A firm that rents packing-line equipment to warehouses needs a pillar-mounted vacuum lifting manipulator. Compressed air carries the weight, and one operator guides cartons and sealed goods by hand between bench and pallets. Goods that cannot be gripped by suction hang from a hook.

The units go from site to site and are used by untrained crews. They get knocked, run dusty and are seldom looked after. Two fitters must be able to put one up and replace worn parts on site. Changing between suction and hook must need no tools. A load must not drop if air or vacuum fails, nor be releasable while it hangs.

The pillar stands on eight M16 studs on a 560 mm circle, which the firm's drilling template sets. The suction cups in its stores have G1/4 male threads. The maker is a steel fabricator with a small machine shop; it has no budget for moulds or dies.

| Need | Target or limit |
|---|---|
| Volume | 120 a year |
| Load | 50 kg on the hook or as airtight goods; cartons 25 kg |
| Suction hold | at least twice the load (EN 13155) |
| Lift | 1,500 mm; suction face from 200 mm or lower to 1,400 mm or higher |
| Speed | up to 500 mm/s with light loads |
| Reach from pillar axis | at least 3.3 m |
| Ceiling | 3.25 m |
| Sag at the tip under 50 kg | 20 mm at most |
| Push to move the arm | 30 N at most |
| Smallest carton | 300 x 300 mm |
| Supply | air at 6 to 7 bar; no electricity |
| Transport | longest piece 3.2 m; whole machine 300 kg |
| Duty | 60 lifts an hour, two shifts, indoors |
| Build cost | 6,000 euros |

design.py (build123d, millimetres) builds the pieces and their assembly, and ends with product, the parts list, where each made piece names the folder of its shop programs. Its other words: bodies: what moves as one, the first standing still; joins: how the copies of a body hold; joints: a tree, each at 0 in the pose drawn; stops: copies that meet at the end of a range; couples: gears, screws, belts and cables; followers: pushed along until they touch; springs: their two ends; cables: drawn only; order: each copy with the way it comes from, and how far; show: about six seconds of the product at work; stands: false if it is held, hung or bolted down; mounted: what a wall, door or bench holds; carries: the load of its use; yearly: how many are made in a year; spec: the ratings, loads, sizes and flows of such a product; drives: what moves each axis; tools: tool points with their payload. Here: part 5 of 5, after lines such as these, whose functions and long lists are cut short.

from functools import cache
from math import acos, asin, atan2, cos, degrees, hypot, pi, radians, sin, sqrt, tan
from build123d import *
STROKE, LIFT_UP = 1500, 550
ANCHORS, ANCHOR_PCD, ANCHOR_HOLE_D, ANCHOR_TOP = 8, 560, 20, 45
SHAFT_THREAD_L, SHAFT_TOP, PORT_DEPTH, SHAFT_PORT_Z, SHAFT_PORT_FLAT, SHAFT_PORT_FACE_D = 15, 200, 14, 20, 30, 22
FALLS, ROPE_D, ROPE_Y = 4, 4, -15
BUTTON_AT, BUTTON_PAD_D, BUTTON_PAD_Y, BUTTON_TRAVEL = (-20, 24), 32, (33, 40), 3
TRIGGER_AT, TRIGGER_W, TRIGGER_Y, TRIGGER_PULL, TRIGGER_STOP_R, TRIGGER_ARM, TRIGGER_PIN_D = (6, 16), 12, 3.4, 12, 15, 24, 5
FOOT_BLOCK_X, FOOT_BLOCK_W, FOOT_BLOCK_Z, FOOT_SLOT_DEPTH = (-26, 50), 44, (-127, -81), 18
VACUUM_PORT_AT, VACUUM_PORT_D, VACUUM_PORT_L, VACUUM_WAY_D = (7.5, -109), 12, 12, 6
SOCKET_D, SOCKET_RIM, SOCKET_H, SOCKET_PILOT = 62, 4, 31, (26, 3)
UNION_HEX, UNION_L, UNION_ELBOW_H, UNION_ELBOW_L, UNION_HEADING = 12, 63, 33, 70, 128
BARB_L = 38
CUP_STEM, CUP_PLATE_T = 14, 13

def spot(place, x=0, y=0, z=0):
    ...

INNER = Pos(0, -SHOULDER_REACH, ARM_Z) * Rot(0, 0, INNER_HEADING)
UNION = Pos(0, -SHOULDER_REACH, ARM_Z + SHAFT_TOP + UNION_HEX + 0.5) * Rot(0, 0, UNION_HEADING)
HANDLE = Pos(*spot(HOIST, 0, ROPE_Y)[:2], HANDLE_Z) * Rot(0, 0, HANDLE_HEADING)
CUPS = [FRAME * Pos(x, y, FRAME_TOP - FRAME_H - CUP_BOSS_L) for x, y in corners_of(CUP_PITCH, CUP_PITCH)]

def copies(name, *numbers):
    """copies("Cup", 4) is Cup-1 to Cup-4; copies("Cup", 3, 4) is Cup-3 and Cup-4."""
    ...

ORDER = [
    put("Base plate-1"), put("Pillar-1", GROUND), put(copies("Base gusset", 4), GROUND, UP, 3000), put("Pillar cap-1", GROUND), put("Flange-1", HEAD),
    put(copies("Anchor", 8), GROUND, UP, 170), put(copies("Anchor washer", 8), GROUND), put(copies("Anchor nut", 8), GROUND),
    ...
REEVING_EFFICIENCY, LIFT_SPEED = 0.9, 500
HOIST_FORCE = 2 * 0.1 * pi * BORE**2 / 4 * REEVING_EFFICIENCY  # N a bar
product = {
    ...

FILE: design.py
    "drives": [{"joint": "near piston", "by": ["Barrel-2", "Piston-2"], "rated": round(5 * HOIST_FORCE), "peak": round(7 * HOIST_FORCE), "speed": LIFT_SPEED / (2 * FALLS), "brake": True}],  # at 5.0 bar, and at 7 should the load regulator fail; the brake is the check valve

    # 50 kg on the hook, or on the cups with airtight goods; the load regulator guards both against overload. Cartons are held to 25 kg only by a rule of use, until they have a regulator of their own
    "tools": [{"on": "Coupling socket-1", "at": spot(HANDLE, 0, 0, FOOT_BLOCK_Z[0] - SOCKET_H), "payload_kg": 50}],
    "order": ORDER,
    "show": [
        {"move": {"shoulder": -40, "elbow": 40}, "seconds": 1.2},
        {"move": {"down trigger": TRIGGER_PULL, "near piston": 75}, "seconds": 1.3},
        {"move": {"down trigger": 0, "up trigger": TRIGGER_PULL, "near piston": -25}, "seconds": 1.8},
        {"move": {"up trigger": 0, "shoulder": 75, "elbow": -75, "swivel": 180}, "seconds": 2},
        {"move": {"down trigger": TRIGGER_PULL, "near piston": 20, "ball.tilt": 8}, "seconds": 1},
        {"move": {"down trigger": 0, "right button": BUTTON_TRAVEL, "left button": BUTTON_TRAVEL, "ball.tilt": 0}, "seconds": 0.4},
    ],
    "carries": [{"on": ["Cross bar-1"], "newtons": 490}],
    "stands": False,
    "mounted": ["Base plate-1", *copies("Anchor", ANCHORS)],
    "spec": {
        "grams": 255000,
        "mates": [["Base plate-1", f"PCD {ANCHOR_PCD}"], ["Cup boss-1", "G1/4"], ["Shoulder shaft-1", "G3/8"]],
        "loads": [{"in": "Barrel-2", "bar": 7}],
        "work": [{"drive": "near piston", "by": "fluid", "out": "lift", "travel": STROKE, "newtons": 530, "rated": round(5 * HOIST_FORCE)}],
        "flows": [{"of": "air", "bar": 7, "in": spot(UNION, UNION_ELBOW_L - 3, 0, UNION_L + UNION_ELBOW_H), "out": spot(INNER, 3 - SHAFT_PORT_FLAT - BARB_L, 0, SHAFT_PORT_Z), "bore": 7},
                  {"of": "air", "bar": -0.8, "in": spot(CUPS[0], 0, 0, -CUP_STEM - CUP_PLATE_T + 3), "out": spot(HANDLE, FOOT_BLOCK_X[0] + 4, *VACUUM_PORT_AT), "bore": 4}],
    },
}
